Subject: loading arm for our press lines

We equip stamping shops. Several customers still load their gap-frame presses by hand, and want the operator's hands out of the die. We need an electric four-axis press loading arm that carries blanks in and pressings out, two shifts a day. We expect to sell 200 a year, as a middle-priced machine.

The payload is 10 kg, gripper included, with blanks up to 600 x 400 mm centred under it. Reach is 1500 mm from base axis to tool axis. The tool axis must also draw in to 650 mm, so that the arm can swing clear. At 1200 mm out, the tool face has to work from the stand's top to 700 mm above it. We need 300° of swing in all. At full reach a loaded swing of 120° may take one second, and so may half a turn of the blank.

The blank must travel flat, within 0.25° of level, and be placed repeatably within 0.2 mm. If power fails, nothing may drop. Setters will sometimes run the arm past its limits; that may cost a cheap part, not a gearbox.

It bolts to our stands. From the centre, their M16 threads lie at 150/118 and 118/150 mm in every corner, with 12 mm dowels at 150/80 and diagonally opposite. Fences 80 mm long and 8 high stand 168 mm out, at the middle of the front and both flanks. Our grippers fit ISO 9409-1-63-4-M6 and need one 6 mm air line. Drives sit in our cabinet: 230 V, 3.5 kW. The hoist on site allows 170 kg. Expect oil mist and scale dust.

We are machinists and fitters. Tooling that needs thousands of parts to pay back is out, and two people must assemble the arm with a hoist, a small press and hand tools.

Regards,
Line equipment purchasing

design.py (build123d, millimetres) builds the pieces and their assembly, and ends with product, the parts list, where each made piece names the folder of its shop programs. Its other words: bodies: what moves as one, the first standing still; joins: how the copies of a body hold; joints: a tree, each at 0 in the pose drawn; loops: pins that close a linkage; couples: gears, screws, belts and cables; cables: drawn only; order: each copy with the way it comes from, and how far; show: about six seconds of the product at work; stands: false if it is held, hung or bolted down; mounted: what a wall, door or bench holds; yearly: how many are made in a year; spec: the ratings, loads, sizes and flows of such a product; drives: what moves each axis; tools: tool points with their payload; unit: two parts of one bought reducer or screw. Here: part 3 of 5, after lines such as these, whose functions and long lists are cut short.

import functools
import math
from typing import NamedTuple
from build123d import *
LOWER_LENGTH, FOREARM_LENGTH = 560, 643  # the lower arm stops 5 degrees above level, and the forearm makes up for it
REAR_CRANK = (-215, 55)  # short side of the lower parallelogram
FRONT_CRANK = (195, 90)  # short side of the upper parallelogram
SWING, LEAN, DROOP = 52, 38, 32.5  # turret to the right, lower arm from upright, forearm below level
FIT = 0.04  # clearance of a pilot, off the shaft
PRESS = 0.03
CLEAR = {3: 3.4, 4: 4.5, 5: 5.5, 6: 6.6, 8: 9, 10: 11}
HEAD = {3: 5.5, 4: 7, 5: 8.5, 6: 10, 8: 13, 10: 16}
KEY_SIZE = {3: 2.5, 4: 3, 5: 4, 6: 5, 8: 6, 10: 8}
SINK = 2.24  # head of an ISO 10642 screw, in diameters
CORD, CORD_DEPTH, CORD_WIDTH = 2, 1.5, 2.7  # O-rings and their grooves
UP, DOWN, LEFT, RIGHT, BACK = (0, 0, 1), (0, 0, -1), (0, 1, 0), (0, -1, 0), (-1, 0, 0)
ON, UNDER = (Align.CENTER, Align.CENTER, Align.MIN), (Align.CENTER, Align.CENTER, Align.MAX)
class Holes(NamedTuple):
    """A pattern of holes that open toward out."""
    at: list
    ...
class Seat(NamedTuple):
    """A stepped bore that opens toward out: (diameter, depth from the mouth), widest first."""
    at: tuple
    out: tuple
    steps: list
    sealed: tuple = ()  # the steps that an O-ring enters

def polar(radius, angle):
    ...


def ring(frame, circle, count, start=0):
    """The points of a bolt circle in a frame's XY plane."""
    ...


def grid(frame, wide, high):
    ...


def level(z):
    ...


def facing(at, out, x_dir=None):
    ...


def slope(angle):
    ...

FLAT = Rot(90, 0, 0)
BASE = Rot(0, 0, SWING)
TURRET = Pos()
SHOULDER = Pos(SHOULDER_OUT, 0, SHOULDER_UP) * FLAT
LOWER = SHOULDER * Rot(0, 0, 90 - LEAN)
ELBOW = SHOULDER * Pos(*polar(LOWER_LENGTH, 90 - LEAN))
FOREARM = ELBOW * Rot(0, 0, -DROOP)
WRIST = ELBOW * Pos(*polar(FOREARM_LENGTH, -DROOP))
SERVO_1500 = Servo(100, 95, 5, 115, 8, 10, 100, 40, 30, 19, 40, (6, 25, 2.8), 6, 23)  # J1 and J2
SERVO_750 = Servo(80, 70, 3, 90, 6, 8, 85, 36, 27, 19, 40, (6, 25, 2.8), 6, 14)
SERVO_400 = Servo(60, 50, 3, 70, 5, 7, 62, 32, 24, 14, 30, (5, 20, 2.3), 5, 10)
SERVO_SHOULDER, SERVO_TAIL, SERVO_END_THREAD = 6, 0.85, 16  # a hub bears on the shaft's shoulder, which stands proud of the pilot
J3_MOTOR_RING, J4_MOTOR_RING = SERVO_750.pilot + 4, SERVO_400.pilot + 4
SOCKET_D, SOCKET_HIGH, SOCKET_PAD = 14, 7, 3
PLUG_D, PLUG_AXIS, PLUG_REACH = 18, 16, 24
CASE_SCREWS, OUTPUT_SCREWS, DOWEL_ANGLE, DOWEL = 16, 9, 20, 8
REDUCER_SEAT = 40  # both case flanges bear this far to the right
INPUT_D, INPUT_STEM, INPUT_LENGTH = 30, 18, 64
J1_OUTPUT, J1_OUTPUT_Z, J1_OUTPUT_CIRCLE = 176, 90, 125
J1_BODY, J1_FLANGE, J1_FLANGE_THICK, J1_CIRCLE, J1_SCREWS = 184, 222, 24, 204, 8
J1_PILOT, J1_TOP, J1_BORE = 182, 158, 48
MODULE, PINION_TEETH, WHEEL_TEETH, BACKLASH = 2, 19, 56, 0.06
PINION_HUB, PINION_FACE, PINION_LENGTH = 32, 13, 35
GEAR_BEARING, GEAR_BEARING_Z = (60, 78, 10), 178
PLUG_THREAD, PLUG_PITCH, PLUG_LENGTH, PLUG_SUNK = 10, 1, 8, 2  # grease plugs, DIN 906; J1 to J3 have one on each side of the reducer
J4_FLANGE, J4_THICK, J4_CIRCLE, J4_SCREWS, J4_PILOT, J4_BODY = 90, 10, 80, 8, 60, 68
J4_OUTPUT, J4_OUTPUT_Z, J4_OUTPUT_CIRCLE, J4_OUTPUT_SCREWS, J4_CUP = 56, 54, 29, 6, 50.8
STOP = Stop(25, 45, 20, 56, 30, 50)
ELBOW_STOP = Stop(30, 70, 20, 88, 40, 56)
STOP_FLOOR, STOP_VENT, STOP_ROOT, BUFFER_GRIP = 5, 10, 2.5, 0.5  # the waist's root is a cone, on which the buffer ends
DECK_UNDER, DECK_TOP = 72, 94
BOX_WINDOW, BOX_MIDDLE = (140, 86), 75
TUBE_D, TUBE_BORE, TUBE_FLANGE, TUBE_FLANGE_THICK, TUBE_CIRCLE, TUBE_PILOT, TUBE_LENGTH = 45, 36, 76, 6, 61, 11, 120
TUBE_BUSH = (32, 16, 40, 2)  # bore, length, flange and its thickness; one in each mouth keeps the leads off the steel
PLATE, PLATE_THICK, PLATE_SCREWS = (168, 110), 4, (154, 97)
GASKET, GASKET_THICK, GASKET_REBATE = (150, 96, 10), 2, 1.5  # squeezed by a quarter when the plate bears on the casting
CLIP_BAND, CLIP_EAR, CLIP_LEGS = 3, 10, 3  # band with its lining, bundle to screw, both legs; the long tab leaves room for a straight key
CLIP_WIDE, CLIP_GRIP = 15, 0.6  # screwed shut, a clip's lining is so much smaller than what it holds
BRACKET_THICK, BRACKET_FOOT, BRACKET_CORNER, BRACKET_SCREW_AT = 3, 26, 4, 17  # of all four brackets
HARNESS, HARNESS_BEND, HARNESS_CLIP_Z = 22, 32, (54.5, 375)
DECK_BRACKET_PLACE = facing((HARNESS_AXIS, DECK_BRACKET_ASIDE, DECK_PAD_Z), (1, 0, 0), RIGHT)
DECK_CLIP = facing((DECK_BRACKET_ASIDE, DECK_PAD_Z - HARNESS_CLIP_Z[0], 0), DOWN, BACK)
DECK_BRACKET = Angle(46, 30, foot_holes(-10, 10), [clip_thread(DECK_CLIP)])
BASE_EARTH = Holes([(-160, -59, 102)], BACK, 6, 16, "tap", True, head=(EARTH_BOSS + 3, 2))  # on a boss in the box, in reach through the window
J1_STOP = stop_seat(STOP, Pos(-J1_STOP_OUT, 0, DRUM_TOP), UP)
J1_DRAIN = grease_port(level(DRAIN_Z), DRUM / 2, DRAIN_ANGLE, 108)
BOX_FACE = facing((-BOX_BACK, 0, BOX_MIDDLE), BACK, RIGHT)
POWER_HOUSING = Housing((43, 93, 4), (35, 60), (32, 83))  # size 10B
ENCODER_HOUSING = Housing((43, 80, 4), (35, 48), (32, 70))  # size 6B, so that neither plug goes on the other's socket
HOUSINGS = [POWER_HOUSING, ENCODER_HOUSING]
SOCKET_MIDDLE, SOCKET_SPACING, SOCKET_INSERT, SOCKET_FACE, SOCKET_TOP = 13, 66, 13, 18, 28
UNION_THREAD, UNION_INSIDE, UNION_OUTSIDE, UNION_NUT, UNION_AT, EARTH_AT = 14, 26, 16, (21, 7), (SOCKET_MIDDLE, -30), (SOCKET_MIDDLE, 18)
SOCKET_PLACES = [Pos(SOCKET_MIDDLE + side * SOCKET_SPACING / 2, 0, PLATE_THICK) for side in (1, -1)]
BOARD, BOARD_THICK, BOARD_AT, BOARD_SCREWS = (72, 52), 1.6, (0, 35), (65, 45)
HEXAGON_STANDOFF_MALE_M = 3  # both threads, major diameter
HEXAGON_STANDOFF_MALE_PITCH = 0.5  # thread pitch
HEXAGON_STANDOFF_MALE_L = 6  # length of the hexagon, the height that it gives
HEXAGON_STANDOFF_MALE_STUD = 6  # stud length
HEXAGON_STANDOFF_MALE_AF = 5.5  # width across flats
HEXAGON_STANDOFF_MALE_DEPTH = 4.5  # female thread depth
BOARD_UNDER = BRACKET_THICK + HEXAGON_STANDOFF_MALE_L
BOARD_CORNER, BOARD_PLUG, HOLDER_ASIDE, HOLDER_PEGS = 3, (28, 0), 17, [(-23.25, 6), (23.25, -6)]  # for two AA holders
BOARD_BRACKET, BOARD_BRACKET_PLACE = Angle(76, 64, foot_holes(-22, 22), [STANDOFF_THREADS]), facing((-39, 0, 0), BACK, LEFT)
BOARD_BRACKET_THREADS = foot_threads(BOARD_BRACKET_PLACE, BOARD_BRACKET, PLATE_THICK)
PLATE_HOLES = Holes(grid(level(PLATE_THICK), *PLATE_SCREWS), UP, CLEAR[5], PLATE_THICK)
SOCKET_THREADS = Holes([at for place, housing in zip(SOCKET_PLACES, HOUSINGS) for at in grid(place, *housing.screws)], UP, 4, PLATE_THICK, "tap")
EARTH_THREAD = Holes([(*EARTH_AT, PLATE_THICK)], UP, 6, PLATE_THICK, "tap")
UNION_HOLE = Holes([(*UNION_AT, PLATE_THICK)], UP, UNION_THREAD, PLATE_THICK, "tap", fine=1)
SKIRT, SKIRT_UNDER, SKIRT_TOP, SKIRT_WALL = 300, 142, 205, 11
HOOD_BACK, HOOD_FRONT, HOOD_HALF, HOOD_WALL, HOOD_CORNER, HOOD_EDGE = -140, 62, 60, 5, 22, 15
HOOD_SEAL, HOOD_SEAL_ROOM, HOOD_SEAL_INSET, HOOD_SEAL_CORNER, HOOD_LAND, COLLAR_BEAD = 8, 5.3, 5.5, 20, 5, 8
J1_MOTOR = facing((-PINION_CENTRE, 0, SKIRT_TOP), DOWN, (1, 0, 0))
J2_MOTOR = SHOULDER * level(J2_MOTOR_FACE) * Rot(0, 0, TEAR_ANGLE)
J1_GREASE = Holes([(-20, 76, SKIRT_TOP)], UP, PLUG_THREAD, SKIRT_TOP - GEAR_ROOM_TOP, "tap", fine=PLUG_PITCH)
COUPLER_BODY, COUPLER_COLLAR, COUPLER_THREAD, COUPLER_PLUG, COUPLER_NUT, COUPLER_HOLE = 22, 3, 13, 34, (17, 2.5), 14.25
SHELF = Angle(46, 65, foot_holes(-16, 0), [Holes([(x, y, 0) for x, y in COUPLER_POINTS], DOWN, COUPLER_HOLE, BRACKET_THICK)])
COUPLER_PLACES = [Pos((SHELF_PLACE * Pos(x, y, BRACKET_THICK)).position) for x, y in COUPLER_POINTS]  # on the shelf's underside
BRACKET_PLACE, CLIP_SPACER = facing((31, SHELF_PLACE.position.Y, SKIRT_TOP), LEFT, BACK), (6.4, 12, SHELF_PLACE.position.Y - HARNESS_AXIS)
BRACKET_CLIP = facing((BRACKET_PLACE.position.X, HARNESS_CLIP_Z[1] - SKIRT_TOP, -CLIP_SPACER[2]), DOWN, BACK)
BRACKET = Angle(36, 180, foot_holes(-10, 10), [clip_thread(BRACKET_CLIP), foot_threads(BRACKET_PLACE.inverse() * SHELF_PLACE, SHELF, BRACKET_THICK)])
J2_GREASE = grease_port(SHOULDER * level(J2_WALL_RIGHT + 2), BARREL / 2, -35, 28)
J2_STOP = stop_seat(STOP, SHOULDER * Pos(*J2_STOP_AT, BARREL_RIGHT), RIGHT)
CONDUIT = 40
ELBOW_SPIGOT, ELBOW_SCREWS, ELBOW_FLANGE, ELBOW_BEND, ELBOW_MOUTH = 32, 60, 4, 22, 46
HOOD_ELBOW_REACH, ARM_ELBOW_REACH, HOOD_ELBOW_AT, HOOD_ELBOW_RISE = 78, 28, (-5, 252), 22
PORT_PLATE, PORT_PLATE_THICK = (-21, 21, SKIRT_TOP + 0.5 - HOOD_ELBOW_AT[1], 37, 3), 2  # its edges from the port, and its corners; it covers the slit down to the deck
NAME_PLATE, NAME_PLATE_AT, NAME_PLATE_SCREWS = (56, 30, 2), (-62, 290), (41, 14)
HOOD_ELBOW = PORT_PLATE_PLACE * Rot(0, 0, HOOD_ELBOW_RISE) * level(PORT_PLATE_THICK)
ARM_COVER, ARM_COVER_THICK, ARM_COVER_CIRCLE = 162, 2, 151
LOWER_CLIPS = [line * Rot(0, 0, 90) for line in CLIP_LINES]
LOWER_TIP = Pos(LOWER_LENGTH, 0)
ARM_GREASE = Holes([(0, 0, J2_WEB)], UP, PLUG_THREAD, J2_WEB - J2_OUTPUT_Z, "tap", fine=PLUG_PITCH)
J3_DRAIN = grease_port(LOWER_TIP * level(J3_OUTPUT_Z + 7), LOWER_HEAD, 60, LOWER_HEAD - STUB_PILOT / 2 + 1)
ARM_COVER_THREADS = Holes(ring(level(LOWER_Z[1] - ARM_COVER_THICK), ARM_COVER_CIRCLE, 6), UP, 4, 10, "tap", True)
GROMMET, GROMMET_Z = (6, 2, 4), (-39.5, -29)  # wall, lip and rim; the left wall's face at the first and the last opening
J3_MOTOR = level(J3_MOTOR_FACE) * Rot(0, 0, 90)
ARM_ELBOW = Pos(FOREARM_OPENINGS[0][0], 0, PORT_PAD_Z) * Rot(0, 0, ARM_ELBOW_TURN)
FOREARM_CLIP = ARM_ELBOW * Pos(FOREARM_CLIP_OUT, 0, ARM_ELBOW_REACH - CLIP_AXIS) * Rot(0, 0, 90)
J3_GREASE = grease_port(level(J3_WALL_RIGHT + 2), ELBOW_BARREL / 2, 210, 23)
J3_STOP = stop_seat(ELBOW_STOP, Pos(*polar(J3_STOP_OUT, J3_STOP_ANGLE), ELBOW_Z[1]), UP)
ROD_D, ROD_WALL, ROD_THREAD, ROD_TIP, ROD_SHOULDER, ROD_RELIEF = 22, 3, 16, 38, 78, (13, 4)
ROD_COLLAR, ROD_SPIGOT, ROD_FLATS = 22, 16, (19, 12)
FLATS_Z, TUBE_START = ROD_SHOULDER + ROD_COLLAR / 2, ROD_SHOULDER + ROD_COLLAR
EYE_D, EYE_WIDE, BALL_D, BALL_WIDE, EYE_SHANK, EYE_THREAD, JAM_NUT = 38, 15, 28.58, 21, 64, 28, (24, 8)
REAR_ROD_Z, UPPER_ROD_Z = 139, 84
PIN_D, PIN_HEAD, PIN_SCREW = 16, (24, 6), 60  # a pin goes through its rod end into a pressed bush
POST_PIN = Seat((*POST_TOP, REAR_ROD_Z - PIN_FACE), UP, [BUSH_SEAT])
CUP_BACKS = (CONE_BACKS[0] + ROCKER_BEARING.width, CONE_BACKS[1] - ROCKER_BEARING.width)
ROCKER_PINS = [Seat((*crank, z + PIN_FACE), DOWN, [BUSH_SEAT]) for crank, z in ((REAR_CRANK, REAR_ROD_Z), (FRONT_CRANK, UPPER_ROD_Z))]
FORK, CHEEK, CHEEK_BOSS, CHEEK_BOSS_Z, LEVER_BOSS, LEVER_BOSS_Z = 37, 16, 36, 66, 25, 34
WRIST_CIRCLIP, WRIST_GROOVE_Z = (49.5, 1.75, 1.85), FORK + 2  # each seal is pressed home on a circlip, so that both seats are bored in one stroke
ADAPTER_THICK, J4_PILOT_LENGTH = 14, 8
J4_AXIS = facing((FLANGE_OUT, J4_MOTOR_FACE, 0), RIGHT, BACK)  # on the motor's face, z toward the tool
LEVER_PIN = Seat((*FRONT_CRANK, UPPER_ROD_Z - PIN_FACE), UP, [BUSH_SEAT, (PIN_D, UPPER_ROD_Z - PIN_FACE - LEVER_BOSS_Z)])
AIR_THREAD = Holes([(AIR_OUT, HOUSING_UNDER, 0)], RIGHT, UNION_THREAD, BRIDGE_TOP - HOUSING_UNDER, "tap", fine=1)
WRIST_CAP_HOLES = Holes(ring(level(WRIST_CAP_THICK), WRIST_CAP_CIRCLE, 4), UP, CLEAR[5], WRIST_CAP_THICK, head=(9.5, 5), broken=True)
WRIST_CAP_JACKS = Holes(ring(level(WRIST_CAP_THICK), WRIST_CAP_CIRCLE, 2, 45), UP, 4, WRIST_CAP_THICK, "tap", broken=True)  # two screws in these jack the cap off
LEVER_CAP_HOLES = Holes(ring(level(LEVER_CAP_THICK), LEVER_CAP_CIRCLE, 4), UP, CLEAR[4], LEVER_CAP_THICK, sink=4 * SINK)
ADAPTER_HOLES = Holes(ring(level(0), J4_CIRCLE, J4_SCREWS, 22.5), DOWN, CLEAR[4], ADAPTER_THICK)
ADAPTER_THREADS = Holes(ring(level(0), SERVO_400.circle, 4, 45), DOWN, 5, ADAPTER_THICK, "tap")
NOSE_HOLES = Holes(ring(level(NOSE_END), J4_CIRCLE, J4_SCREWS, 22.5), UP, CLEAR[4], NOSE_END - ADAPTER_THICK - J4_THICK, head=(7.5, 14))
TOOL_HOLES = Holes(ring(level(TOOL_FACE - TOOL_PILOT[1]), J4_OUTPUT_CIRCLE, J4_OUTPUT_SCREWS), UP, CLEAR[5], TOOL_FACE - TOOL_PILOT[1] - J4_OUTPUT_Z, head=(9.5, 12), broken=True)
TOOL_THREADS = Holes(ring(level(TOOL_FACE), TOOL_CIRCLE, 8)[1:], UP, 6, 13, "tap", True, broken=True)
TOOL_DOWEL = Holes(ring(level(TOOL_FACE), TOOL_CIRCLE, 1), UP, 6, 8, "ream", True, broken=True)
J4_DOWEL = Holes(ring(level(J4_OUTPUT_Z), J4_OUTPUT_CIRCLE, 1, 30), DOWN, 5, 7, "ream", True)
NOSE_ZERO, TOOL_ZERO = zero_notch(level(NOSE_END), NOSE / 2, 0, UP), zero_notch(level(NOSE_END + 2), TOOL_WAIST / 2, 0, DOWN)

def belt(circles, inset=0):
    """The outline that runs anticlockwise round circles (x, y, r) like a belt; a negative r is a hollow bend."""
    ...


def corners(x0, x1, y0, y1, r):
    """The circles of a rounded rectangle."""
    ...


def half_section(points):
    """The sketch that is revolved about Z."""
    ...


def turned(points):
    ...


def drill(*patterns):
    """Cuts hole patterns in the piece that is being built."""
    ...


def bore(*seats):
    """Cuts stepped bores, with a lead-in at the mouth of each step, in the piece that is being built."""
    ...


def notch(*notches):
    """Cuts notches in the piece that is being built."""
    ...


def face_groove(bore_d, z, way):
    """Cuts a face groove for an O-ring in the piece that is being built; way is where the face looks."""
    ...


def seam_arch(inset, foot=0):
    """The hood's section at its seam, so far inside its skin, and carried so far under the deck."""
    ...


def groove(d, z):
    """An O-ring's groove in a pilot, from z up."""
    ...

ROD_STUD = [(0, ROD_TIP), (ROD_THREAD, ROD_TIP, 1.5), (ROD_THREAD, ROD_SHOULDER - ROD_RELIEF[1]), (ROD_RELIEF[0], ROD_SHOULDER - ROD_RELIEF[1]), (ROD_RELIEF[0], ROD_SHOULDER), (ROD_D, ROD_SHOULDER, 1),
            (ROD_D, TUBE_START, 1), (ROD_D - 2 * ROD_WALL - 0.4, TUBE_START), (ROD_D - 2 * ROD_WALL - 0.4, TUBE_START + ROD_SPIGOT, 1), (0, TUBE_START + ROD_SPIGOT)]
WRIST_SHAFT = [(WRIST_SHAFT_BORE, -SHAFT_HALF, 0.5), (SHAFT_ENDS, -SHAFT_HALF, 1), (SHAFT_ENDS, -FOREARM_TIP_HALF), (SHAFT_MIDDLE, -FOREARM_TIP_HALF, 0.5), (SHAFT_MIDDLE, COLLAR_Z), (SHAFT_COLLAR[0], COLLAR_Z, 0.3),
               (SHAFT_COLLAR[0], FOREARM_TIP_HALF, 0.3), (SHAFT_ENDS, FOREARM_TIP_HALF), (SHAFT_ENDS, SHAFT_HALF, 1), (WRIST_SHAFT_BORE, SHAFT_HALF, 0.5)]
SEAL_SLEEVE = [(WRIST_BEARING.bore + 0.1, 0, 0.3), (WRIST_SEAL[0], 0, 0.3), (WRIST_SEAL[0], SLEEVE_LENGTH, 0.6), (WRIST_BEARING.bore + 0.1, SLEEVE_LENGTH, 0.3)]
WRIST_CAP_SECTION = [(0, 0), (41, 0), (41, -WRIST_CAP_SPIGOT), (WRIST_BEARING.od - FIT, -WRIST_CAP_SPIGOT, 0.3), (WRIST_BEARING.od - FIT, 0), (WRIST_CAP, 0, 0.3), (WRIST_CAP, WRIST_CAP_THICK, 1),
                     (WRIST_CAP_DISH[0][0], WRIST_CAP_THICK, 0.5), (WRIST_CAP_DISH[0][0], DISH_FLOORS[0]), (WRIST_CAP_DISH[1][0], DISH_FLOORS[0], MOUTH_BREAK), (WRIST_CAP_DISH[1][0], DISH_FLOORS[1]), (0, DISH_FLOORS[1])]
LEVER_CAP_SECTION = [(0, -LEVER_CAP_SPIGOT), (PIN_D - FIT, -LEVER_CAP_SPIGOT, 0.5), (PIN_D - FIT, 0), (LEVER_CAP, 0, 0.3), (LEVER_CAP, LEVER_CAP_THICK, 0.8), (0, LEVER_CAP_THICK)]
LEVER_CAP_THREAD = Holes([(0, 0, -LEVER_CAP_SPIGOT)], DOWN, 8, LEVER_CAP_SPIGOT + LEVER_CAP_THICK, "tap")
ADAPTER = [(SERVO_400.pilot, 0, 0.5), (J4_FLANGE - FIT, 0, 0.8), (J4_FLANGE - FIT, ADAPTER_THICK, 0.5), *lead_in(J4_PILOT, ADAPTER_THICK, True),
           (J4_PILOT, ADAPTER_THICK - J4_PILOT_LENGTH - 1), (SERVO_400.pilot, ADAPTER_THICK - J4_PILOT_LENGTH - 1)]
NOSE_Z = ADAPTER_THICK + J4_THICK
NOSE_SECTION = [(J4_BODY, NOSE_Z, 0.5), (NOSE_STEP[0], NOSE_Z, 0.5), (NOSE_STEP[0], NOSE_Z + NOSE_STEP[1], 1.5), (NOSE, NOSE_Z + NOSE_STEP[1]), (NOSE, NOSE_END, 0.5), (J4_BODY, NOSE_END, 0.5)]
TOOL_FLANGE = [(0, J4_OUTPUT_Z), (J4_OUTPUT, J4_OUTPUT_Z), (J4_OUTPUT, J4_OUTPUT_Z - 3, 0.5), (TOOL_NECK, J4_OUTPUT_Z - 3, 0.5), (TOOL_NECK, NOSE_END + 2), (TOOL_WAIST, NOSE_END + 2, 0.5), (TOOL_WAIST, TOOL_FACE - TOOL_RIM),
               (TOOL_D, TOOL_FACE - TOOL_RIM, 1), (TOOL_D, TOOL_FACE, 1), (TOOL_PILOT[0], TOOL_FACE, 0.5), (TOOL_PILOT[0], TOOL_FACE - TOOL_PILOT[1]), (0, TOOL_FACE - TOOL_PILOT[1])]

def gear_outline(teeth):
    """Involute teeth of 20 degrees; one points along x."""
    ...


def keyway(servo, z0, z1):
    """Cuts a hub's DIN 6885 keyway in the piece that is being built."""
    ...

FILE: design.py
def stop_pin_section(stop):
    """The seat's mouth lies on z = 0."""
    d = stop.shank + PRESS
    return [(0, -stop.depth), (d, -stop.depth, 1), (d, 0), (stop.waist, STOP_ROOT), (stop.waist, stop.length, 1.5), (0, stop.length)]


def make_stop_pin():
    return turned(stop_pin_section(STOP))


def make_elbow_stop_pin():
    return turned(stop_pin_section(ELBOW_STOP))


def make_rod_stud():
    """Each rod has a right-hand and a left-hand one: turning it by their flats levels the flange."""
    across, wide = ROD_FLATS
    with BuildPart() as stud:
        revolve(half_section(ROD_STUD), Axis.Z)
        with Locations(*[(side * (across + ROD_D) / 2, 0, FLATS_Z) for side in (1, -1)]):
            Box(ROD_D, ROD_D, wide, mode=Mode.SUBTRACT)
    return stud.part


def rod_tube(centres):
    with BuildPart() as tube:
        with BuildSketch():
            Circle(ROD_D / 2)
            Circle(ROD_D / 2 - ROD_WALL, mode=Mode.SUBTRACT)
        extrude(amount=centres - 2 * TUBE_START)
    return tube.part


def make_rear_rod():
    return rod_tube(LOWER_LENGTH)


def make_upper_rod():
    return rod_tube(FOREARM_LENGTH)


def make_wrist_shaft():
    return turned(WRIST_SHAFT)


def make_seal_sleeve():
    return turned(SEAL_SLEEVE)


def make_wrist_cap():
    with BuildPart() as cap:
        revolve(half_section(WRIST_CAP_SECTION), Axis.Z)
        drill(WRIST_CAP_HOLES, WRIST_CAP_JACKS)
    return cap.part


def make_lever_cap():
    with BuildPart() as cap:
        revolve(half_section(LEVER_CAP_SECTION), Axis.Z)
        drill(LEVER_CAP_HOLES, LEVER_CAP_THREAD)
    return cap.part


def make_j4_adapter():
    with BuildPart() as adapter:
        revolve(half_section(ADAPTER), Axis.Z)
        face_groove(J4_MOTOR_RING, 0, -1)
        drill(ADAPTER_HOLES, ADAPTER_THREADS)
    return adapter.part


def make_wrist_nose():
    with BuildPart() as nose:
        revolve(half_section(NOSE_SECTION), Axis.Z)
        drill(NOSE_HOLES)
        notch(NOSE_ZERO)
    return nose.part


def make_tool_flange():
    with BuildPart() as flange:
        revolve(half_section(TOOL_FLANGE), Axis.Z)
        drill(TOOL_HOLES, TOOL_THREADS, TOOL_DOWEL, J4_DOWEL)
        notch(TOOL_ZERO)
    return flange.part


# ---- Sheet pieces and the board
def make_connector_plate():
    with BuildPart() as plate:
        with BuildSketch():
            RectangleRounded(*PLATE, 6)
            for place, housing in zip(SOCKET_PLACES, HOUSINGS):
                with Locations((place.position.X, 0)):
                    RectangleRounded(*housing.cutout, 2, mode=Mode.SUBTRACT)
        extrude(amount=PLATE_THICK)
        drill(PLATE_HOLES, SOCKET_THREADS, BOARD_BRACKET_THREADS, EARTH_THREAD, UNION_HOLE)
    return plate.part


def angle_bracket(a):
    t = BRACKET_THICK
    with BuildPart() as bracket:
        with BuildSketch(Plane.YZ) as side:
            Polygon((0, 0), (a.long, 0), (a.long, t), (t, t), (t, BRACKET_FOOT), (0, BRACKET_FOOT), align=None)
            for corner, radius in (((0, 0), 2 * t), ((t, t), t)):
                fillet(side.vertices().sort_by_distance(corner)[0], radius)
        extrude(amount=a.wide / 2, both=True)
        fillet(bracket.edges().filter_by(Axis.Z).group_by(Axis.Y)[-1] + bracket.edges().filter_by(Axis.Y).group_by(Axis.Z)[-1], BRACKET_CORNER)
        drill(a.screws, *a.holes)
    return bracket.part


def make_harness_bracket():
    return angle_bracket(BRACKET)


def make_coupler_shelf():
    return angle_bracket(SHELF)


def make_deck_bracket():
    return angle_bracket(DECK_BRACKET)


def make_board_bracket():
    return angle_bracket(BOARD_BRACKET)


def make_port_plate():
    with BuildPart() as plate:
        with BuildSketch():
            add(belt(corners(*PORT_PLATE)))
            Circle(ELBOW_SPIGOT / 2, mode=Mode.SUBTRACT)
            with PolarLocations(ELBOW_SCREWS / 2, 2, 90 + HOOD_ELBOW_RISE):
                Circle(CLEAR[5] / 2, mode=Mode.SUBTRACT)
        extrude(amount=PORT_PLATE_THICK)
    return plate.part


def make_box_gasket():
    with BuildPart() as gasket:
        with BuildSketch():
            RectangleRounded(*GASKET)
            RectangleRounded(*BOX_WINDOW, 5, mode=Mode.SUBTRACT)
        extrude(amount=GASKET_THICK)
    return gasket.part


def make_arm_cover():
    with BuildPart() as cover:
        with BuildSketch():
            Circle(ARM_COVER / 2)
            with PolarLocations(ARM_COVER_CIRCLE / 2, len(ARM_COVER_THREADS.at)):
                Circle(CLEAR[4] / 2, mode=Mode.SUBTRACT)
        extrude(amount=ARM_COVER_THICK)
    return cover.part


def make_rating_plate():
    with BuildPart() as plate:
        with BuildSketch():
            RectangleRounded(*NAME_PLATE[:2], 3)
            with GridLocations(*NAME_PLATE_SCREWS, 2, 2):
                Circle(CLEAR[3] / 2, mode=Mode.SUBTRACT)
        extrude(amount=NAME_PLATE[2])
    return plate.part


def make_battery_board():
    with BuildPart() as board:
        with BuildSketch():
            RectangleRounded(*BOARD, BOARD_CORNER)
            with GridLocations(*BOARD_SCREWS, 2, 2):
                Circle(1.6, mode=Mode.SUBTRACT)
            with Locations(*[(x, side * HOLDER_ASIDE + y) for side in (1, -1) for x, y in HOLDER_PEGS]):
                Circle(1.3, mode=Mode.SUBTRACT)
        extrude(amount=BOARD_THICK)
    return board.part


# ---- Bought servos: the flange's face on z = 0, the shaft toward +z, the sockets toward +x
def servo_section(s, share=1):
    """The frame's square, its corners cut back to let the screws' heads and a key pass."""
    with BuildSketch() as section:
        Rectangle(s.frame * share, s.frame * share)
        across = 2 * min(s.circle / 2 - HEAD[s.screw] / 2 - 1, 0.58 * s.frame * share)
        Rectangle(across, across, rotation=45, mode=Mode.INTERSECT)
        fillet(section.vertices(), 3)
    return section.sketch


def power_socket(s):
    return facing((s.frame / 2 + SOCKET_PAD, -s.socket_aside, 16 - s.stator), (1, 0, 0), UP)


def encoder_socket(s):
    return facing((SERVO_TAIL * s.frame / 2 + SOCKET_PAD, s.socket_aside, -s.stator - s.brake - s.encoder / 2), (1, 0, 0), UP)


def add_socket(place):
    with Locations(place):
        Box(PLUG_D + 2, PLUG_D + 2, SOCKET_PAD + 13, align=UNDER)
        Cylinder(SOCKET_D / 2, SOCKET_HIGH, align=ON)


def rotor_section(s, gap=0):
    """Shaft journals and magnet stack, grown by the running gap."""
    journal, magnets, tail = s.shaft + 6 + gap, 0.5 * s.frame + 10 * gap, -s.stator - s.brake - s.encoder / 2
    return [(0, tail - 5 * gap), (10 + gap, tail - 5 * gap), (10 + gap, -s.stator - s.brake), (s.shaft + gap, -s.stator - s.brake), (s.shaft + gap, 12 - s.stator - gap), (magnets, 12 - s.stator - gap),
            (magnets, -s.flange - 8 + gap), (journal, -s.flange - 8 + gap), (journal, SERVO_SHOULDER), (0, SERVO_SHOULDER)]


def make_servo_stator(s):
    with BuildPart() as stator:
        with BuildSketch():
            RectangleRounded(s.frame, s.frame, 0.09 * s.frame)
            Circle(s.circle / 2 + s.screw, mode=Mode.INTERSECT)
        extrude(amount=-s.flange)
        extrude(servo_section(s), -s.stator)
        revolve(half_section([(0, 0), (s.pilot - FIT, 0), (s.pilot - FIT, s.pilot_length, 0.3), (0, s.pilot_length)]), Axis.Z)
        add_socket(power_socket(s))
        revolve(half_section(rotor_section(s, 0.06)), Axis.Z, mode=Mode.SUBTRACT)
        drill(Holes(ring(level(0), s.circle, 4, 45), UP, CLEAR[s.screw], s.flange))
    return stator.part


def make_servo_brake(s):
    with BuildPart() as brake:
        extrude(level(-s.stator) * servo_section(s), -s.brake)
        chamfer(brake.faces().filter_by(Plane.XY).edges(), 0.6)
        revolve(half_section(rotor_section(s, 0.06)), Axis.Z, mode=Mode.SUBTRACT)
    return brake.part


def make_servo_encoder(s):
    with BuildPart() as encoder:
        extrude(level(-s.stator - s.brake) * servo_section(s, SERVO_TAIL), -s.encoder)
        fillet(encoder.faces().sort_by(Axis.Z)[0].edges(), 2)
        add_socket(encoder_socket(s))
        revolve(half_section(rotor_section(s, 0.06)), Axis.Z, mode=Mode.SUBTRACT)
    return encoder.part


def key_place(s):
    """The floor of the shaft's keyway."""
    return facing((s.shaft / 2 + s.key[2] - 0.3 - s.key[0], 0, (SERVO_SHOULDER + s.shaft_length) / 2), (1, 0, 0), UP)


def make_key(s):
    with BuildPart() as key:
        with BuildSketch():
            SlotOverall(s.key[1], s.key[0])
        extrude(amount=s.key[0])
    return key.part


def make_servo_rotor(s):
    with BuildPart() as rotor:
        revolve(half_section([*rotor_section(s)[:-1], (s.shaft - FIT / 2, SERVO_SHOULDER), (s.shaft - FIT / 2, s.shaft_length, 0.5), (0, s.shaft_length)]), Axis.Z)
        add(key_place(s) * make_key(s), mode=Mode.SUBTRACT)
        drill(Holes([(0, 0, s.shaft_length)], UP, s.end_screw, SERVO_END_THREAD))
    return rotor.part


def make_motor_plug():
    """An angled, keyed plug whose nut screws on the motor's socket; the lead leaves along +x."""
    with BuildPart() as plug:
        with Locations((2, 0, PLUG_AXIS)):
            Box(PLUG_D + 4, PLUG_D - 2, 2 * (PLUG_AXIS - SOCKET_HIGH - 1))
        fillet(plug.edges().filter_by(Axis.Y), 2)
        Cylinder(PLUG_D / 2, SOCKET_HIGH + 2, align=ON)
        with Locations(facing((0, 0, PLUG_AXIS), (1, 0, 0))):
            Cylinder(6.5, PLUG_REACH, align=ON)
        Cylinder(SOCKET_D / 2, SOCKET_HIGH, align=ON, mode=Mode.SUBTRACT)
    return plug.part


# ---- Bought cycloidal reducers of J2 and J3: the case's flange bears on z = 0, the output looks toward +z
def carrier_section(r, gap=0):
    """The carrier between its two angular contact bearings, grown by the running gap."""
    rear, waist = -r.pilot_length - 5, r.output - 20
    return [(0, rear), (r.output - FIT + gap, rear), (r.output - FIT + gap, -14 + gap), (waist + 10 * gap, -14 + gap), (waist + 10 * gap, 10 - gap), (r.output - FIT + gap, 10 - gap), (r.output - FIT + gap, r.output_z, 0.5), (0, r.output_z)]


def output_ring_bore(r):
    """The O-ring lies inside the screws, so that no grease reaches their holes."""
    return r.output_circle - 2 * r.output_screw - 4


CASE_GROOVE_Z = -8


def make_reducer_case(r):
    with BuildPart() as case:
        revolve(half_section([(0, -r.pilot_length), (r.pilot - FIT, -r.pilot_length, 1), *groove(r.pilot, CASE_GROOVE_Z), (r.pilot - FIT, 0), (r.flange, 0, 0.5), (r.flange, r.thick, 0.5),
                              (r.body, r.thick), (r.body, r.output_z - 6, 1), (0, r.output_z - 6)]), Axis.Z)
        revolve(half_section(carrier_section(r, 0.08)), Axis.Z, mode=Mode.SUBTRACT)
        drill(Holes(ring(level(r.thick), r.circle, CASE_SCREWS), UP, CLEAR[r.screw], r.thick))
    return case.part

def output_threads(r):
    return Holes(ring(level(r.output_z), r.output_circle, OUTPUT_SCREWS), UP, r.output_screw, r.output_depth + 1)


def output_dowel(r):
    return Holes(ring(level(r.output_z), r.output_circle, 1, DOWEL_ANGLE), UP, DOWEL, 10)


def make_reducer_output(r):
    with BuildPart() as output:
        revolve(half_section(carrier_section(r)), Axis.Z)
        Cylinder(INPUT_D / 2 + 1, 2 * r.output_z + 20, mode=Mode.SUBTRACT)
        face_groove(output_ring_bore(r), r.output_z, 1)
        drill(output_threads(r), output_dowel(r))
    return output.part


def make_input_gear():
    """On the servo's frame; its teeth mesh inside the reducer."""
    s, end = SERVO_1500, SERVO_SHOULDER + INPUT_LENGTH
    with BuildPart() as gear:
        revolve(half_section([(s.shaft, SERVO_SHOULDER, 0.5), (INPUT_D, SERVO_SHOULDER, 0.5), (INPUT_D, s.shaft_length + 6, 2), (INPUT_STEM, s.shaft_length + 6), (INPUT_STEM, end, 0.5),
                              (CLEAR[s.end_screw], end), (CLEAR[s.end_screw], s.shaft_length + 1), (s.shaft, s.shaft_length + 1)]), Axis.Z)
        keyway(s, SERVO_SHOULDER, s.shaft_length)
    return gear.part


# ---- Bought hollow cycloidal reducer of J1, drawn in place: its carrier stands on the base, its case turns with the turret
J1_FLANGE_Z, J1_GROOVE_Z, J1_FACE_RING, J1_GEAR_SEAT = SKIRT_UNDER - J1_FLANGE_THICK, SKIRT_UNDER + 6, 100, 110
WHEEL_Z = SKIRT_TOP - SERVO_SHOULDER - PINION_LENGTH + 0.5
J1_CARRIER_THREADS = Holes(ring(level(J1_OUTPUT_Z), J1_OUTPUT_CIRCLE, OUTPUT_SCREWS), DOWN, 10, 21)
J1_DOWEL = Holes(ring(level(J1_OUTPUT_Z), J1_OUTPUT_CIRCLE, 1, DOWEL_ANGLE), DOWN, DOWEL, 10)


def j1_carrier_section(gap=0):
    d, waist = J1_OUTPUT - FIT + gap, J1_OUTPUT - 26 + 10 * gap
    return [(0, J1_OUTPUT_Z), (d, J1_OUTPUT_Z, 0.5), (d, 116 + gap), (waist, 116 + gap), (waist, 142 - gap), (d - 10, 142 - gap), (d - 10, J1_TOP), (0, J1_TOP)]


def make_j1_case():
    with BuildPart() as case:
        revolve(half_section([(0, DECK_TOP + 2), (J1_BODY, DECK_TOP + 2, 1), (J1_BODY, J1_FLANGE_Z), (J1_FLANGE, J1_FLANGE_Z, 1), (J1_FLANGE, SKIRT_UNDER, 1), (J1_PILOT - FIT, SKIRT_UNDER),
                              *groove(J1_PILOT, J1_GROOVE_Z), (J1_PILOT - FIT, J1_TOP, 1), (0, J1_TOP)]), Axis.Z)
        revolve(half_section(j1_carrier_section(0.08)), Axis.Z, mode=Mode.SUBTRACT)
        drill(Holes(ring(level(SKIRT_UNDER), J1_CIRCLE, J1_SCREWS, 22.5), UP, CLEAR[10], J1_FLANGE_THICK))
    return case.part


def make_j1_carrier():
    with BuildPart() as carrier:
        revolve(half_section(j1_carrier_section()), Axis.Z)
        bore(Seat((0, 0, J1_OUTPUT_Z), DOWN, [(93, 13), (J1_BORE, J1_TOP - J1_OUTPUT_Z)]), Seat((0, 0, J1_TOP), UP, [(GEAR_BEARING[0] + 0.06, J1_TOP - J1_GEAR_SEAT)]))
        face_groove(J1_FACE_RING, J1_OUTPUT_Z, -1)
        drill(J1_CARRIER_THREADS, J1_DOWEL)
    return carrier.part


def make_j1_centre_gear():
    d, _, wide = GEAR_BEARING
    with BuildPart() as gear:
        extrude(Pos(0, 0, WHEEL_Z) * Rot(0, 0, 180 / WHEEL_TEETH) * gear_outline(WHEEL_TEETH), PINION_FACE - 1, dir=UP)
        revolve(half_section([(0, J1_GEAR_SEAT), (d, J1_GEAR_SEAT, 0.5), (d, WHEEL_Z), (d + 5, WHEEL_Z), (d + 5, GEAR_BEARING_Z), (d, GEAR_BEARING_Z), (d, GEAR_BEARING_Z + wide, 0.5), (0, GEAR_BEARING_Z + wide)]), Axis.Z)
        Cylinder(J1_BORE / 2, SKIRT_TOP, align=ON, mode=Mode.SUBTRACT)
    return gear.part


# ---- Bought strain wave unit of J4, on the servo's frame
J4_OUTPUT_THREADS = Holes(ring(level(J4_OUTPUT_Z), J4_OUTPUT_CIRCLE, J4_OUTPUT_SCREWS), UP, 5, 10)
WAVE_END, J4_GROOVE_Z, J4_FACE_RING = SERVO_400.shaft_length + 4, ADAPTER_THICK - 6.5, 14


def flexspline_section(gap=0):
    d = J4_OUTPUT - FIT + gap
    return [(0, ADAPTER_THICK), (J4_CUP + 10 * gap, ADAPTER_THICK), (J4_CUP + 10 * gap, 42 - gap), (d + 4, 42 - gap), (d + 4, 47 + gap), (d, 47 + gap), (d, J4_OUTPUT_Z, 0.3), (0, J4_OUTPUT_Z)]


def make_j4_case():
    with BuildPart() as case:
        revolve(half_section([(J4_CUP - 2, ADAPTER_THICK - J4_PILOT_LENGTH), (J4_PILOT - FIT, ADAPTER_THICK - J4_PILOT_LENGTH, 0.3), *groove(J4_PILOT, J4_GROOVE_Z), (J4_PILOT - FIT, ADAPTER_THICK), (J4_FLANGE - FIT, ADAPTER_THICK, 0.5), (J4_FLANGE - FIT, NOSE_Z, 0.5),
                              (J4_BODY - FIT, NOSE_Z), (J4_BODY - FIT, J4_OUTPUT_Z - 4, 0.5), (J4_CUP + 1, J4_OUTPUT_Z - 4), (J4_CUP + 1, ADAPTER_THICK - 1), (J4_CUP - 2, ADAPTER_THICK - 1)]), Axis.Z)
        revolve(half_section(flexspline_section(0.08)), Axis.Z, mode=Mode.SUBTRACT)
        drill(ADAPTER_HOLES._replace(depth=NOSE_Z))
    return case.part


def make_j4_flexspline():
    with BuildPart() as cup:
        revolve(half_section(flexspline_section()), Axis.Z)
        Cylinder(J4_CUP / 2 - 0.8, 41, align=ON, mode=Mode.SUBTRACT)
        face_groove(J4_FACE_RING, J4_OUTPUT_Z, 1)
        drill(J4_OUTPUT_THREADS, Holes(J4_DOWEL.at, UP, J4_DOWEL.d, 7), Holes([(0, 0, J4_OUTPUT_Z)], UP, 10, 15))
    return cup.part


def make_j4_wave_generator():
    s = SERVO_400
    with BuildPart() as wave:
        revolve(half_section([(s.shaft, SERVO_SHOULDER, 0.5), (26, SERVO_SHOULDER), (26, ADAPTER_THICK + 1), (J4_CUP - 1.8, ADAPTER_THICK + 1), (J4_CUP - 1.8, NOSE_Z), (26, NOSE_Z), (26, WAVE_END, 1),
                              (CLEAR[s.end_screw], WAVE_END), (CLEAR[s.end_screw], s.shaft_length + 0.5), (s.shaft, s.shaft_length + 0.5)]), Axis.Z)
        keyway(s, SERVO_SHOULDER, s.shaft_length)
    return wave.part


# ---- Bought bearings, seals and rod ends
def make_taper_cup(t):
    with BuildPart() as cup:
        Cylinder(t.od / 2, t.cup, align=ON)
        fillet(cup.edges().filter_by(GeomType.CIRCLE).sort_by(Axis.Z)[0], 0.6)
        Cone(0.04 - t.apex * slope(t.angle), 0.04 + (t.cup - t.apex) * slope(t.angle), t.cup, align=ON, mode=Mode.SUBTRACT)
    return cup.part


def make_taper_cone(t):
    half, long = t.angle - t.lean, 0.68 * t.cone
    low, high = t.width - 0.87 * t.cone, t.width - 0.19 * t.cone
    d_low, d_high = (2 * (z - t.apex) * slope(t.lean - half) + 0.1 for z in (low, high))
    cage, rise = (t.bore + t.od) / 4 + 0.2 * t.roller, 0.41 * t.cone * slope(t.lean)
    with BuildPart() as cone:
        with Locations((0, 0, (low + high) / 2)):
            Cone(cage - rise, cage + rise, 0.82 * t.cone)
            Cone(cage - rise - 0.12 * t.roller, cage + rise - 0.12 * t.roller, 0.82 * t.cone, mode=Mode.SUBTRACT)
        with Locations(*[Rot(0, 0, 360 * k / t.rollers) * level(t.apex) * Rot(0, t.lean, 0) * level(t.middle) for k in range(t.rollers)]):
            Cone((t.middle - long / 2) * slope(half), (t.middle + long / 2) * slope(half), long)
        revolve(half_section([(t.bore, t.width - t.cone), (d_low + 0.24 * t.roller, t.width - t.cone), (d_low + 0.24 * t.roller, low), (d_low, low), (d_high, high),
                              (d_high + 0.7 * t.roller, high), (d_high + 0.7 * t.roller, t.width), (t.bore, t.width, 0.5)]), Axis.Z)
    return cone.part


def make_gear_bearing_inner():
    d, od, wide = GEAR_BEARING
    return turned([(d, 0, 0.3), (d + 6, 0), (d + 6, 3), (d + 4, wide / 2), (d + 6, wide - 3), (d + 6, wide), (d, wide, 0.3)])


def make_gear_bearing_outer():
    """The outer ring, with its balls and shields."""
    d, od, wide = GEAR_BEARING
    return turned([(od - 6, 0), (od, 0, 0.3), (od, wide, 0.3), (od - 6, wide), (od - 6, wide - 1), (d + 6.06, wide - 1), (d + 6.06, wide - 3), (d + 4.06, wide / 2), (d + 6.06, 3), (d + 6.06, 1), (od - 6, 1)])


def make_shaft_seal(d, od, wide):
    """DIN 3760 A; the air side lies on z = 0."""
    case = [(0.93, 0), (1, 0.1), (1, 0.9), (0.93, 1), (0.76, 1), (0.72, 0.95), (0.72, 0.28)]
    lip = [(0.3, 0.28), (0.25, 0.42), (0.3, 0.56), (0.3, 0.76), (0.36, 0.8), (0.36, 0.88), (0.3, 0.95), (0.23, 0.95), (0, 0.72), (0.205, 0.28), (0.22, 0)]
    return turned([(d + a * (od - d), b * wide) for a, b in case] + [(d + 2 * a * wide, b * wide) for a, b in lip])


def make_o_ring(bore_d):
    with BuildPart() as o_ring:
        Torus((bore_d + CORD) / 2, CORD / 2)
    return o_ring.part


def make_circlip(sizes, lug, wide):
    """DIN 472, sprung into its groove."""
    outer, eye, gap = sizes[0] / 2, 2.5, sizes[0] / 8
    with BuildPart() as clip:
        with BuildSketch():
            Circle(outer)
            with Locations((0, -0.2 * wide)):
                Circle(outer - 0.8 * wide, mode=Mode.SUBTRACT)
            with Locations((0, -outer)):
                Rectangle(gap + 4 * eye, 2 * (lug + 0.5))
            Circle(outer, mode=Mode.INTERSECT)
            Rectangle(gap, 2 * outer, align=(Align.CENTER, Align.MAX), mode=Mode.SUBTRACT)
            with Locations(*[(side * (gap / 2 + eye), lug - eye - outer + 0.5) for side in (1, -1)]):
                Circle(eye / 2, mode=Mode.SUBTRACT)
        extrude(amount=sizes[1])
    return clip.part


def make_rod_end():
    """The ball's centre is the origin, its bore runs along y, the shank points down."""
    with BuildPart() as body:
        Cylinder(EYE_D / 2, EYE_WIDE, rotation=(90, 0, 0))
        fillet(body.edges().filter_by(GeomType.CIRCLE), 0.15 * EYE_WIDE)
        with Locations((0, 0, -EYE_SHANK)):
            Cylinder(ROD_D / 2 - 0.1, EYE_SHANK - BALL_D / 4 - EYE_D / 4, align=ON)
        with BuildSketch(Plane.XY.offset(-EYE_SHANK)):
            RegularPolygon(ROD_D / 2, 6, major_radius=False)
        extrude(amount=JAM_NUT[1])
        with Locations((0, 0, -EYE_SHANK)):
            Cylinder(ROD_THREAD / 2, EYE_THREAD, align=ON, mode=Mode.SUBTRACT)
        Sphere(BALL_D / 2 + 0.03, mode=Mode.SUBTRACT)  # the preloaded PTFE liner that fills this gap is left out
    return body.part


def make_rod_end_ball():
    with BuildPart() as ball:
        Sphere(BALL_D / 2)
        Box(BALL_D, BALL_WIDE, BALL_D, mode=Mode.INTERSECT)
        Cylinder(PIN_D / 2, BALL_WIDE, rotation=(90, 0, 0), mode=Mode.SUBTRACT)
    return ball.part


# ---- Bought fittings and fasteners
def hexagon(across, z0, z1):
    """Adds a hexagon with turned-off corners to the piece that is being built."""
    corner = across / math.cos(math.radians(30))
    prism = Solid.extrude(Face(Wire.make_polygon([(*polar(corner / 2, 60 * k), z0) for k in range(6)])), (0, 0, z1 - z0))
    add(prism & turned([(0, z0), (corner + 0.2, z0, 0.07 * across), (corner + 0.2, z1, 0.07 * across), (0, z1)]))


def hex_socket(across, z, depth):
    add(Solid.extrude(Face(Wire.make_polygon([(*polar(across / 2 / math.cos(math.radians(30)), 60 * k), z) for k in range(6)])), (0, 0, -depth)), mode=Mode.SUBTRACT)


@functools.cache
def make_cap_screw(d, length):
    """ISO 4762."""
    with BuildPart() as screw:
        revolve(half_section([(0, -length), (d, -length, 0.1 * d), (d, 0), (HEAD[d], 0), (HEAD[d], d, 0.09 * d), (0, d)]), Axis.Z)
        hex_socket(KEY_SIZE[d], d, 0.55 * d)
    return screw.part


@functools.cache
def make_sunk_screw(d, length):
    """ISO 10642."""
    with BuildPart() as screw:
        revolve(half_section([(0, -length), (d, -length, 0.1 * d), (d, (1 - SINK) * d / 2), (SINK * d, 0), (0, 0)]), Axis.Z)
        hex_socket({4: 2.5, 6: 4, 8: 5, 10: 6}[d], 0, 0.4 * d)
    return screw.part


@functools.cache
def make_button_screw(d, length):
    """ISO 7380."""
    head, high, key = {3: (5.7, 1.65, 2), 4: (7.6, 2.2, 2.5), 5: (9.5, 2.75, 3)}[d]
    with BuildPart() as screw:
        with BuildSketch(Plane.XZ):
            with BuildLine():
                Polyline((0.25 * head, high), (0, high), (0, -length), (0.4 * d, -length), (d / 2, 0.1 * d - length), (d / 2, 0), (head / 2, 0), (head / 2, 0.15 * high))
                RadiusArc((head / 2, 0.15 * high), (0.25 * head, high), -0.6 * head)
            make_face()
        revolve(axis=Axis.Z)
        hex_socket(key, high, 0.6 * high)
    return screw.part


def make_nut(d, across, high):
    with BuildPart() as nut:
        hexagon(across, 0, high)
        Cylinder(d / 2, high, align=ON, mode=Mode.SUBTRACT)
    return nut.part


M6_WASHER, M6_SPRING_WASHER, M6_NUT = (6.4, 12, 1.6), (6.1, 11.8, 1.6), (6, 10, 5.2)


def make_plain_ring(bore_d, d, thick):
    """A washer, a shim, a spacer or a buffer."""
    return turned([(bore_d, 0), (d, 0), (d, thick), (bore_d, thick)])


def buffer_sizes(stop):
    return stop.waist - BUFFER_GRIP, stop.buffer, stop.length - STOP_ROOT


def make_spring_washer():
    """DIN 127 B, pressed flat."""
    bore_d, d, thick = M6_SPRING_WASHER
    with BuildPart() as ring:
        add(make_plain_ring(bore_d, d, thick))
        with Locations(Location((d / 2, 0, thick / 2), (30, 0, 0))):
            Box(d / 2, 0.4, 4 * thick, mode=Mode.SUBTRACT)
    return ring.part


def make_tube_bush():
    """Its flange bears on z = 0."""
    bore_d, length, flange, thick = TUBE_BUSH
    return turned([(bore_d, thick - length, 0.5), (TUBE_BORE, thick - length, 0.5), (TUBE_BORE, 0), (flange, 0), (flange, thick, 0.3), (bore_d, thick, 1.5)])


def make_coupler():
    """A keyed panel socket: its collar bears on z = 0, its lead leaves downward."""
    return turned([(0, -COUPLER_BODY), (SOCKET_D, -COUPLER_BODY, 1.5), (SOCKET_D, -COUPLER_COLLAR), (PLUG_D, -COUPLER_COLLAR, 0.5), (PLUG_D, 0), (SOCKET_D, 0), (SOCKET_D, COUPLER_THREAD, 0.6), (0, COUPLER_THREAD)])


def make_coupler_plug():
    """A straight keyed plug whose nut screws on that socket; its lead leaves upward."""
    nut = 2 * SOCKET_HIGH
    return turned([(SOCKET_D, 0), (PLUG_D, 0, 0.5), (PLUG_D, nut, 1), (SOCKET_D, nut), (SOCKET_D, COUPLER_PLUG, 1.5), (0, COUPLER_PLUG), (0, SOCKET_HIGH), (SOCKET_D, SOCKET_HIGH)])


def make_hood_seal():
    """It sticks on the hood's land, and is drawn at its free thickness about z = 0."""
    with BuildPart() as seal:
        extrude(seam_arch(HOOD_SEAL_INSET, 1.5) - seam_arch(HOOD_SEAL_INSET + HOOD_SEAL, 1.5), HOOD_SEAL / 2, dir=UP, both=True)
    return seal.part


def make_set_screw(d, length):
    """ISO 4026."""
    with BuildPart() as screw:
        revolve(half_section([(0, -length), (d, -length, 0.06 * d), (d, 0), (0, 0)]), Axis.Z)
        hex_socket(d / 2, 0, 0.4 * d)
    return screw.part


def make_dowel(d, length):
    return turned([(0, 0), (d, 0, 0.1 * d), (d, length, 0.1 * d), (0, length)])


def make_grease_plug():
    with BuildPart() as plug:
        revolve(half_section([(0, -PLUG_LENGTH), (PLUG_THREAD, -PLUG_LENGTH, 0.6), (PLUG_THREAD, 0, 0.6), (0, 0)]), Axis.Z)
        hex_socket(5, 0, 4)
    return plug.part


def make_grommet(hole):
    """The wall's outer face lies on z = 0."""
    wall, lip, rim = GROMMET
    return turned([(hole - 2 * lip, -lip, 0.8), (hole + 2 * rim, -lip, 0.8), (hole + 2 * rim, 0), (hole, 0), (hole, wall), (hole + 2 * rim, wall), (hole + 2 * rim, wall + lip, 1.5), (hole - 2 * lip, wall + lip, 0.8)])


def make_hexagon_standoff_male_standoff():
    up, down = (Align.CENTER, Align.CENTER, Align.MIN), (Align.CENTER, Align.CENTER, Align.MAX)
    with BuildPart() as standoff:
        Cylinder(0.59 * HEXAGON_STANDOFF_MALE_AF, HEXAGON_STANDOFF_MALE_L, align=up)
        chamfer(standoff.edges().filter_by(GeomType.CIRCLE), 0.08 * HEXAGON_STANDOFF_MALE_AF)  # turned ends, which cut the hexagon's corners
        with BuildSketch():
            RegularPolygon(HEXAGON_STANDOFF_MALE_AF / 2, 6, major_radius=False, rotation=30)
        extrude(amount=HEXAGON_STANDOFF_MALE_L, mode=Mode.INTERSECT)
        with Locations((0, 0, HEXAGON_STANDOFF_MALE_L)):
            Cylinder(HEXAGON_STANDOFF_MALE_M / 2, HEXAGON_STANDOFF_MALE_DEPTH, align=down, mode=Mode.SUBTRACT)  # female thread, at its major diameter
        Cylinder(HEXAGON_STANDOFF_MALE_M / 2 - 0.65 * HEXAGON_STANDOFF_MALE_PITCH, 1.5 * HEXAGON_STANDOFF_MALE_PITCH, align=down)  # undercut
        with Locations((0, 0, -1.5 * HEXAGON_STANDOFF_MALE_PITCH)):
            Cylinder(HEXAGON_STANDOFF_MALE_M / 2, HEXAGON_STANDOFF_MALE_STUD - 1.5 * HEXAGON_STANDOFF_MALE_PITCH, align=down)  # stud
        chamfer(standoff.edges().group_by(Axis.Z)[0], 0.6 * HEXAGON_STANDOFF_MALE_PITCH)
    return standoff.part


def socket_housing(housing):
    """A bulkhead housing with its insert and locking lever."""
    wide, long, thick = housing.flange
    with BuildPart() as socket:
        with BuildSketch():
            RectangleRounded(wide, long, 4)
        extrude(amount=thick)
        with BuildSketch():
            RectangleRounded(wide - 2, long - 20, 4)
        extrude(amount=SOCKET_TOP)
        with BuildSketch(Plane.XY.offset(SOCKET_FACE)):
            RectangleRounded(wide - 8, long - 26, 2)
        extrude(amount=SOCKET_TOP - SOCKET_FACE, mode=Mode.SUBTRACT)
        with BuildSketch():
            RectangleRounded(housing.cutout[0] - 1, housing.cutout[1] - 3, 2)
        extrude(amount=-SOCKET_INSERT)
        with BuildSketch(Plane.XY.offset(12)):  # lever
            RectangleRounded(wide + 3, long - 40, 2)
            Rectangle(wide - 4, long, mode=Mode.SUBTRACT)
        extrude(amount=12)
        drill(Holes(grid(level(thick), *housing.screws), UP, CLEAR[4], thick))
    return socket.part


def make_power_socket():
    """Three modules of pins: J1 and J2 each have three of 40 A beside four brake pins, J3 and J4 share eight of 16 A."""
    rows = [(-18, 3, 4), (-11, 4, 1.6), (-3, 3, 4), (4, 4, 1.6), (11, 4, 2.5), (18, 4, 2.5)]  # place, count, diameter
    with BuildPart() as socket:
        add(socket_housing(POWER_HOUSING))
        for y, count, d in rows:
            with Locations((0, y, SOCKET_FACE)):
                with GridLocations(28 / count, 0, count, 1):
                    Cylinder(d / 2, 6, align=ON)
    return socket.part


def make_encoder_socket():
    """Its insert has 24 female contacts."""
    with BuildPart() as socket:
        add(socket_housing(ENCODER_HOUSING))
        with Locations(level(SOCKET_FACE)):
            with GridLocations(6, 6, 4, 6):
                Cylinder(1, 6, align=UNDER, mode=Mode.SUBTRACT)
    return socket.part


def make_air_union():
    """A push-in bulkhead union for 6 mm tube."""
    with BuildPart() as union:
        hexagon(17, 0, 5)
        revolve(half_section([(0, -UNION_INSIDE), (11, -UNION_INSIDE), (11, -20), (UNION_THREAD, -20, 0.6), (UNION_THREAD, 0), (13, 0), (13, 13, 0.5), (11, 13), (11, UNION_OUTSIDE), (0, UNION_OUTSIDE)]), Axis.Z)
        drill(Holes([(0, 0, UNION_OUTSIDE)], UP, 6.2, 15), Holes([(0, 0, -UNION_INSIDE)], DOWN, 6.2, 15), Holes([(0, 0, UNION_OUTSIDE)], UP, 4, UNION_OUTSIDE + UNION_INSIDE))
    return union.part


TERMINAL_WIRE, TERMINAL_THICK = (26.5, 0, 3.5), 1


def make_ring_terminal():
    with BuildPart() as terminal:
        with BuildSketch():
            Circle(M6_WASHER[1] / 2)
            Rectangle(14, 4.8, align=(Align.MIN, Align.CENTER))
            Circle(M6_WASHER[0] / 2, mode=Mode.SUBTRACT)
        extrude(amount=TERMINAL_THICK)
        with Locations(facing(TERMINAL_WIRE, (1, 0, 0))):
            Cylinder(3.3, 13.5, align=UNDER)
            Cylinder(1.8, 12, align=UNDER, mode=Mode.SUBTRACT)
    return terminal.part


def make_conduit_elbow(reach):
    """A flanged elbow: the flange bears on z = 0, the conduit leaves along +x."""
    with BuildPart() as elbow:
        with BuildLine(Plane.XZ) as path:
            Line((0, -HOOD_WALL), (0, reach - ELBOW_BEND))
            RadiusArc((0, reach - ELBOW_BEND), (ELBOW_BEND, reach), ELBOW_BEND)
        extrude(belt([(0, -ELBOW_SCREWS / 2, 8), (0, 0, 22), (0, ELBOW_SCREWS / 2, 8), (0, 0, 22)]), ELBOW_FLANGE, dir=UP)
        Cylinder((ELBOW_SPIGOT - 0.3) / 2, HOOD_WALL, align=UNDER)
        Cylinder(19, reach - ELBOW_BEND, align=ON)
        with BuildSketch(Plane.XY.offset(reach - ELBOW_BEND)):
            Circle(19)
        revolve(axis=Axis((ELBOW_BEND, 0, reach - ELBOW_BEND), (0, 1, 0)), revolution_arc=90)
        mouth = facing((ELBOW_BEND, 0, reach), (1, 0, 0))
        add(mouth * turned([(0, 0), (CONDUIT + 7, 0, 2), (CONDUIT + 7, ELBOW_MOUTH - ELBOW_BEND, 1), (0, ELBOW_MOUTH - ELBOW_BEND)]))
        add(mouth * turned([(0, 0), (28, 0), (28, 4), (CONDUIT + 0.6, 4), (CONDUIT + 0.6, ELBOW_MOUTH), (0, ELBOW_MOUTH)]), mode=Mode.SUBTRACT)
        with BuildSketch(Plane.XY.offset(-HOOD_WALL)):
            Circle(14)
        sweep(path=path.line, mode=Mode.SUBTRACT)
        drill(Holes(ring(level(ELBOW_FLANGE), ELBOW_SCREWS, 2, 90), UP, CLEAR[5], ELBOW_FLANGE))
    return elbow.part


def make_p_clip(d):
    """Drawn closed: the bundle runs along y, the screw stands at +x."""
    axis, screw = d / 2 + CLIP_BAND, d / 2 + CLIP_EAR
    with BuildPart() as clip:
        with Locations(FLAT * Pos(0, axis)):
            Cylinder(axis, CLIP_WIDE)
        with BuildSketch():
            with Locations((screw / 2, 0)):
                SlotCenterToCenter(screw, CLIP_WIDE - 0.2)
        extrude(amount=CLIP_LEGS)
        with Locations(FLAT * Pos(0, axis)):
            Cylinder((d - CLIP_GRIP) / 2, CLIP_WIDE, mode=Mode.SUBTRACT)
        drill(Holes([(screw, 0, CLIP_LEGS)], UP, 6.4, CLIP_LEGS))
    return clip.part


# ---- Where the pieces stand
def heads(frame, holes, over=0):
    """The places of a pattern's screws, so far over the holes' mouths or on their counterbores."""
    return [frame * facing(at, holes.out) * level(over - (holes.head[1] if holes.head else 0)) for at in holes.at]


def servo_screws(frame, s):
    return heads(frame, Holes(ring(level(-s.flange), s.circle, 4, 45), DOWN, s.screw, 0))


def on_seat(frame, seat):
    return frame * facing(seat.at, seat.out)


FLIP = Rot(180, 0, 0)
PANEL = BASE * BOX_FACE
BOARD_MOUNT = PANEL * BOARD_BRACKET_PLACE
BOARD_PLACE = BOARD_MOUNT * Pos(*BOARD_AT, BOARD_UNDER)
# Each earth lug lies on bare metal, under a plain and a spring washer; so does the cabinet's, under the stud's nut.
EARTHS = [PANEL * Pos(*EARTH_AT) * FLIP * Rot(0, 0, 90), BASE * facing(BASE_EARTH.at[0], BACK, DOWN) * level(-BASE_EARTH.head[1])]
EARTH_WASHERS = [*(at * level(TERMINAL_THICK) for at in EARTHS), heads(PANEL, EARTH_THREAD)[0]]
EARTH_HEADS = [at * level(M6_WASHER[2] + M6_SPRING_WASHER[2]) for at in EARTH_WASHERS]
J4_MOTOR = WRIST * J4_AXIS
MOTORS = [(J1_MOTOR, SERVO_1500, (180, 180)), (J2_MOTOR, SERVO_1500, (0, 0)), (FOREARM * J3_MOTOR, SERVO_750, (90, 90)), (J4_MOTOR, SERVO_400, (-90, -90))]  # with the turns of their plugs
POWER_PLUGS = [frame * power_socket(s) * Rot(0, 0, turn) for frame, s, (turn, _) in MOTORS]
ENCODER_PLUGS = [frame * encoder_socket(s) * Rot(0, 0, turn) for frame, s, (_, turn) in MOTORS]
J2_CASE, J2_OUTPUT = SHOULDER * level(REDUCER_SEAT), LOWER * level(REDUCER_SEAT)
J3_CASE, J3_OUTPUT = FOREARM * level(REDUCER_SEAT), LOWER * LOWER_TIP * level(REDUCER_SEAT)
STUB_PLACE = LOWER * LOWER_TIP
ROCKER_BEARINGS = [ELBOW * level(CUP_BACKS[0]) * FLIP, ELBOW * level(CUP_BACKS[1])]
WRIST_SIDES = [WRIST, WRIST * FLIP]
PINS = [on_seat(FLAT, POST_PIN), on_seat(ELBOW, ROCKER_PINS[0]), on_seat(ELBOW, ROCKER_PINS[1]), on_seat(WRIST, LEVER_PIN)]
REAR_ROD = SHOULDER * Pos(*REAR_CRANK, REAR_ROD_Z) * Rot(0, 0, 90 - LEAN) * facing((0, 0, 0), (1, 0, 0), (0, 1, 0))
UPPER_ROD = ELBOW * Pos(*FRONT_CRANK, UPPER_ROD_Z) * Rot(0, 0, -DROOP) * facing((0, 0, 0), (1, 0, 0), (0, 1, 0))
RIGHT_EYES, LEFT_EYES = [REAR_ROD * FLIP, UPPER_ROD * FLIP], [REAR_ROD * level(LOWER_LENGTH), UPPER_ROD * level(FOREARM_LENGTH)]
CLIPS = [*(LOWER * clip for clip in LOWER_CLIPS), FOREARM * FOREARM_CLIP]
ELBOWS = [HOOD_ELBOW, FOREARM * ARM_ELBOW]
WRIST_UNION = WRIST * facing(AIR_THREAD.at[0], AIR_THREAD.out)
LEVER_CAP_PLACE = WRIST * Pos(*FRONT_CRANK, LEVER_BOSS_Z) * FLIP
STOPS = [on_seat(BASE, J1_STOP), on_seat(TURRET, J2_STOP), on_seat(FOREARM, J3_STOP)]
DECK_MOUNT = BASE * DECK_BRACKET_PLACE
HARNESS_CLIPS = [DECK_MOUNT * DECK_CLIP, BRACKET_PLACE * BRACKET_CLIP]
COUPLER_PLUGS = [at * level(COUPLER_THREAD - SOCKET_HIGH) for at in COUPLER_PLACES[:4]]
GREASE_PORTS = [(TURRET, J1_GREASE), (BASE, J1_DRAIN), (TURRET, J2_GREASE), (LOWER, ARM_GREASE), (FOREARM, J3_GREASE), (LOWER, J3_DRAIN)]
WRIST_SEAL_Z = WRIST_GROOVE_Z + WRIST_CIRCLIP[2]
CASE_RING_Z, FACE_RING_Z = CASE_GROOVE_Z + CORD_WIDTH / 2, CORD / 2 - CORD_DEPTH

if __name__ == "__main__":
    stator, rotor, brake, encoder = (make(SERVO_1500) for make in (make_servo_stator, make_servo_rotor, make_servo_brake, make_servo_encoder))
    plug, input_gear, key, dowel, grease_plug = make_motor_plug(), make_input_gear(), make_key(SERVO_1500), make_dowel(DOWEL, 16), make_grease_plug()

    union, standoff, m6_washer, clip, harness_clip = make_air_union(), make_hexagon_standoff_male_standoff(), make_plain_ring(*M6_WASHER), make_p_clip(CONDUIT), make_p_clip(HARNESS)
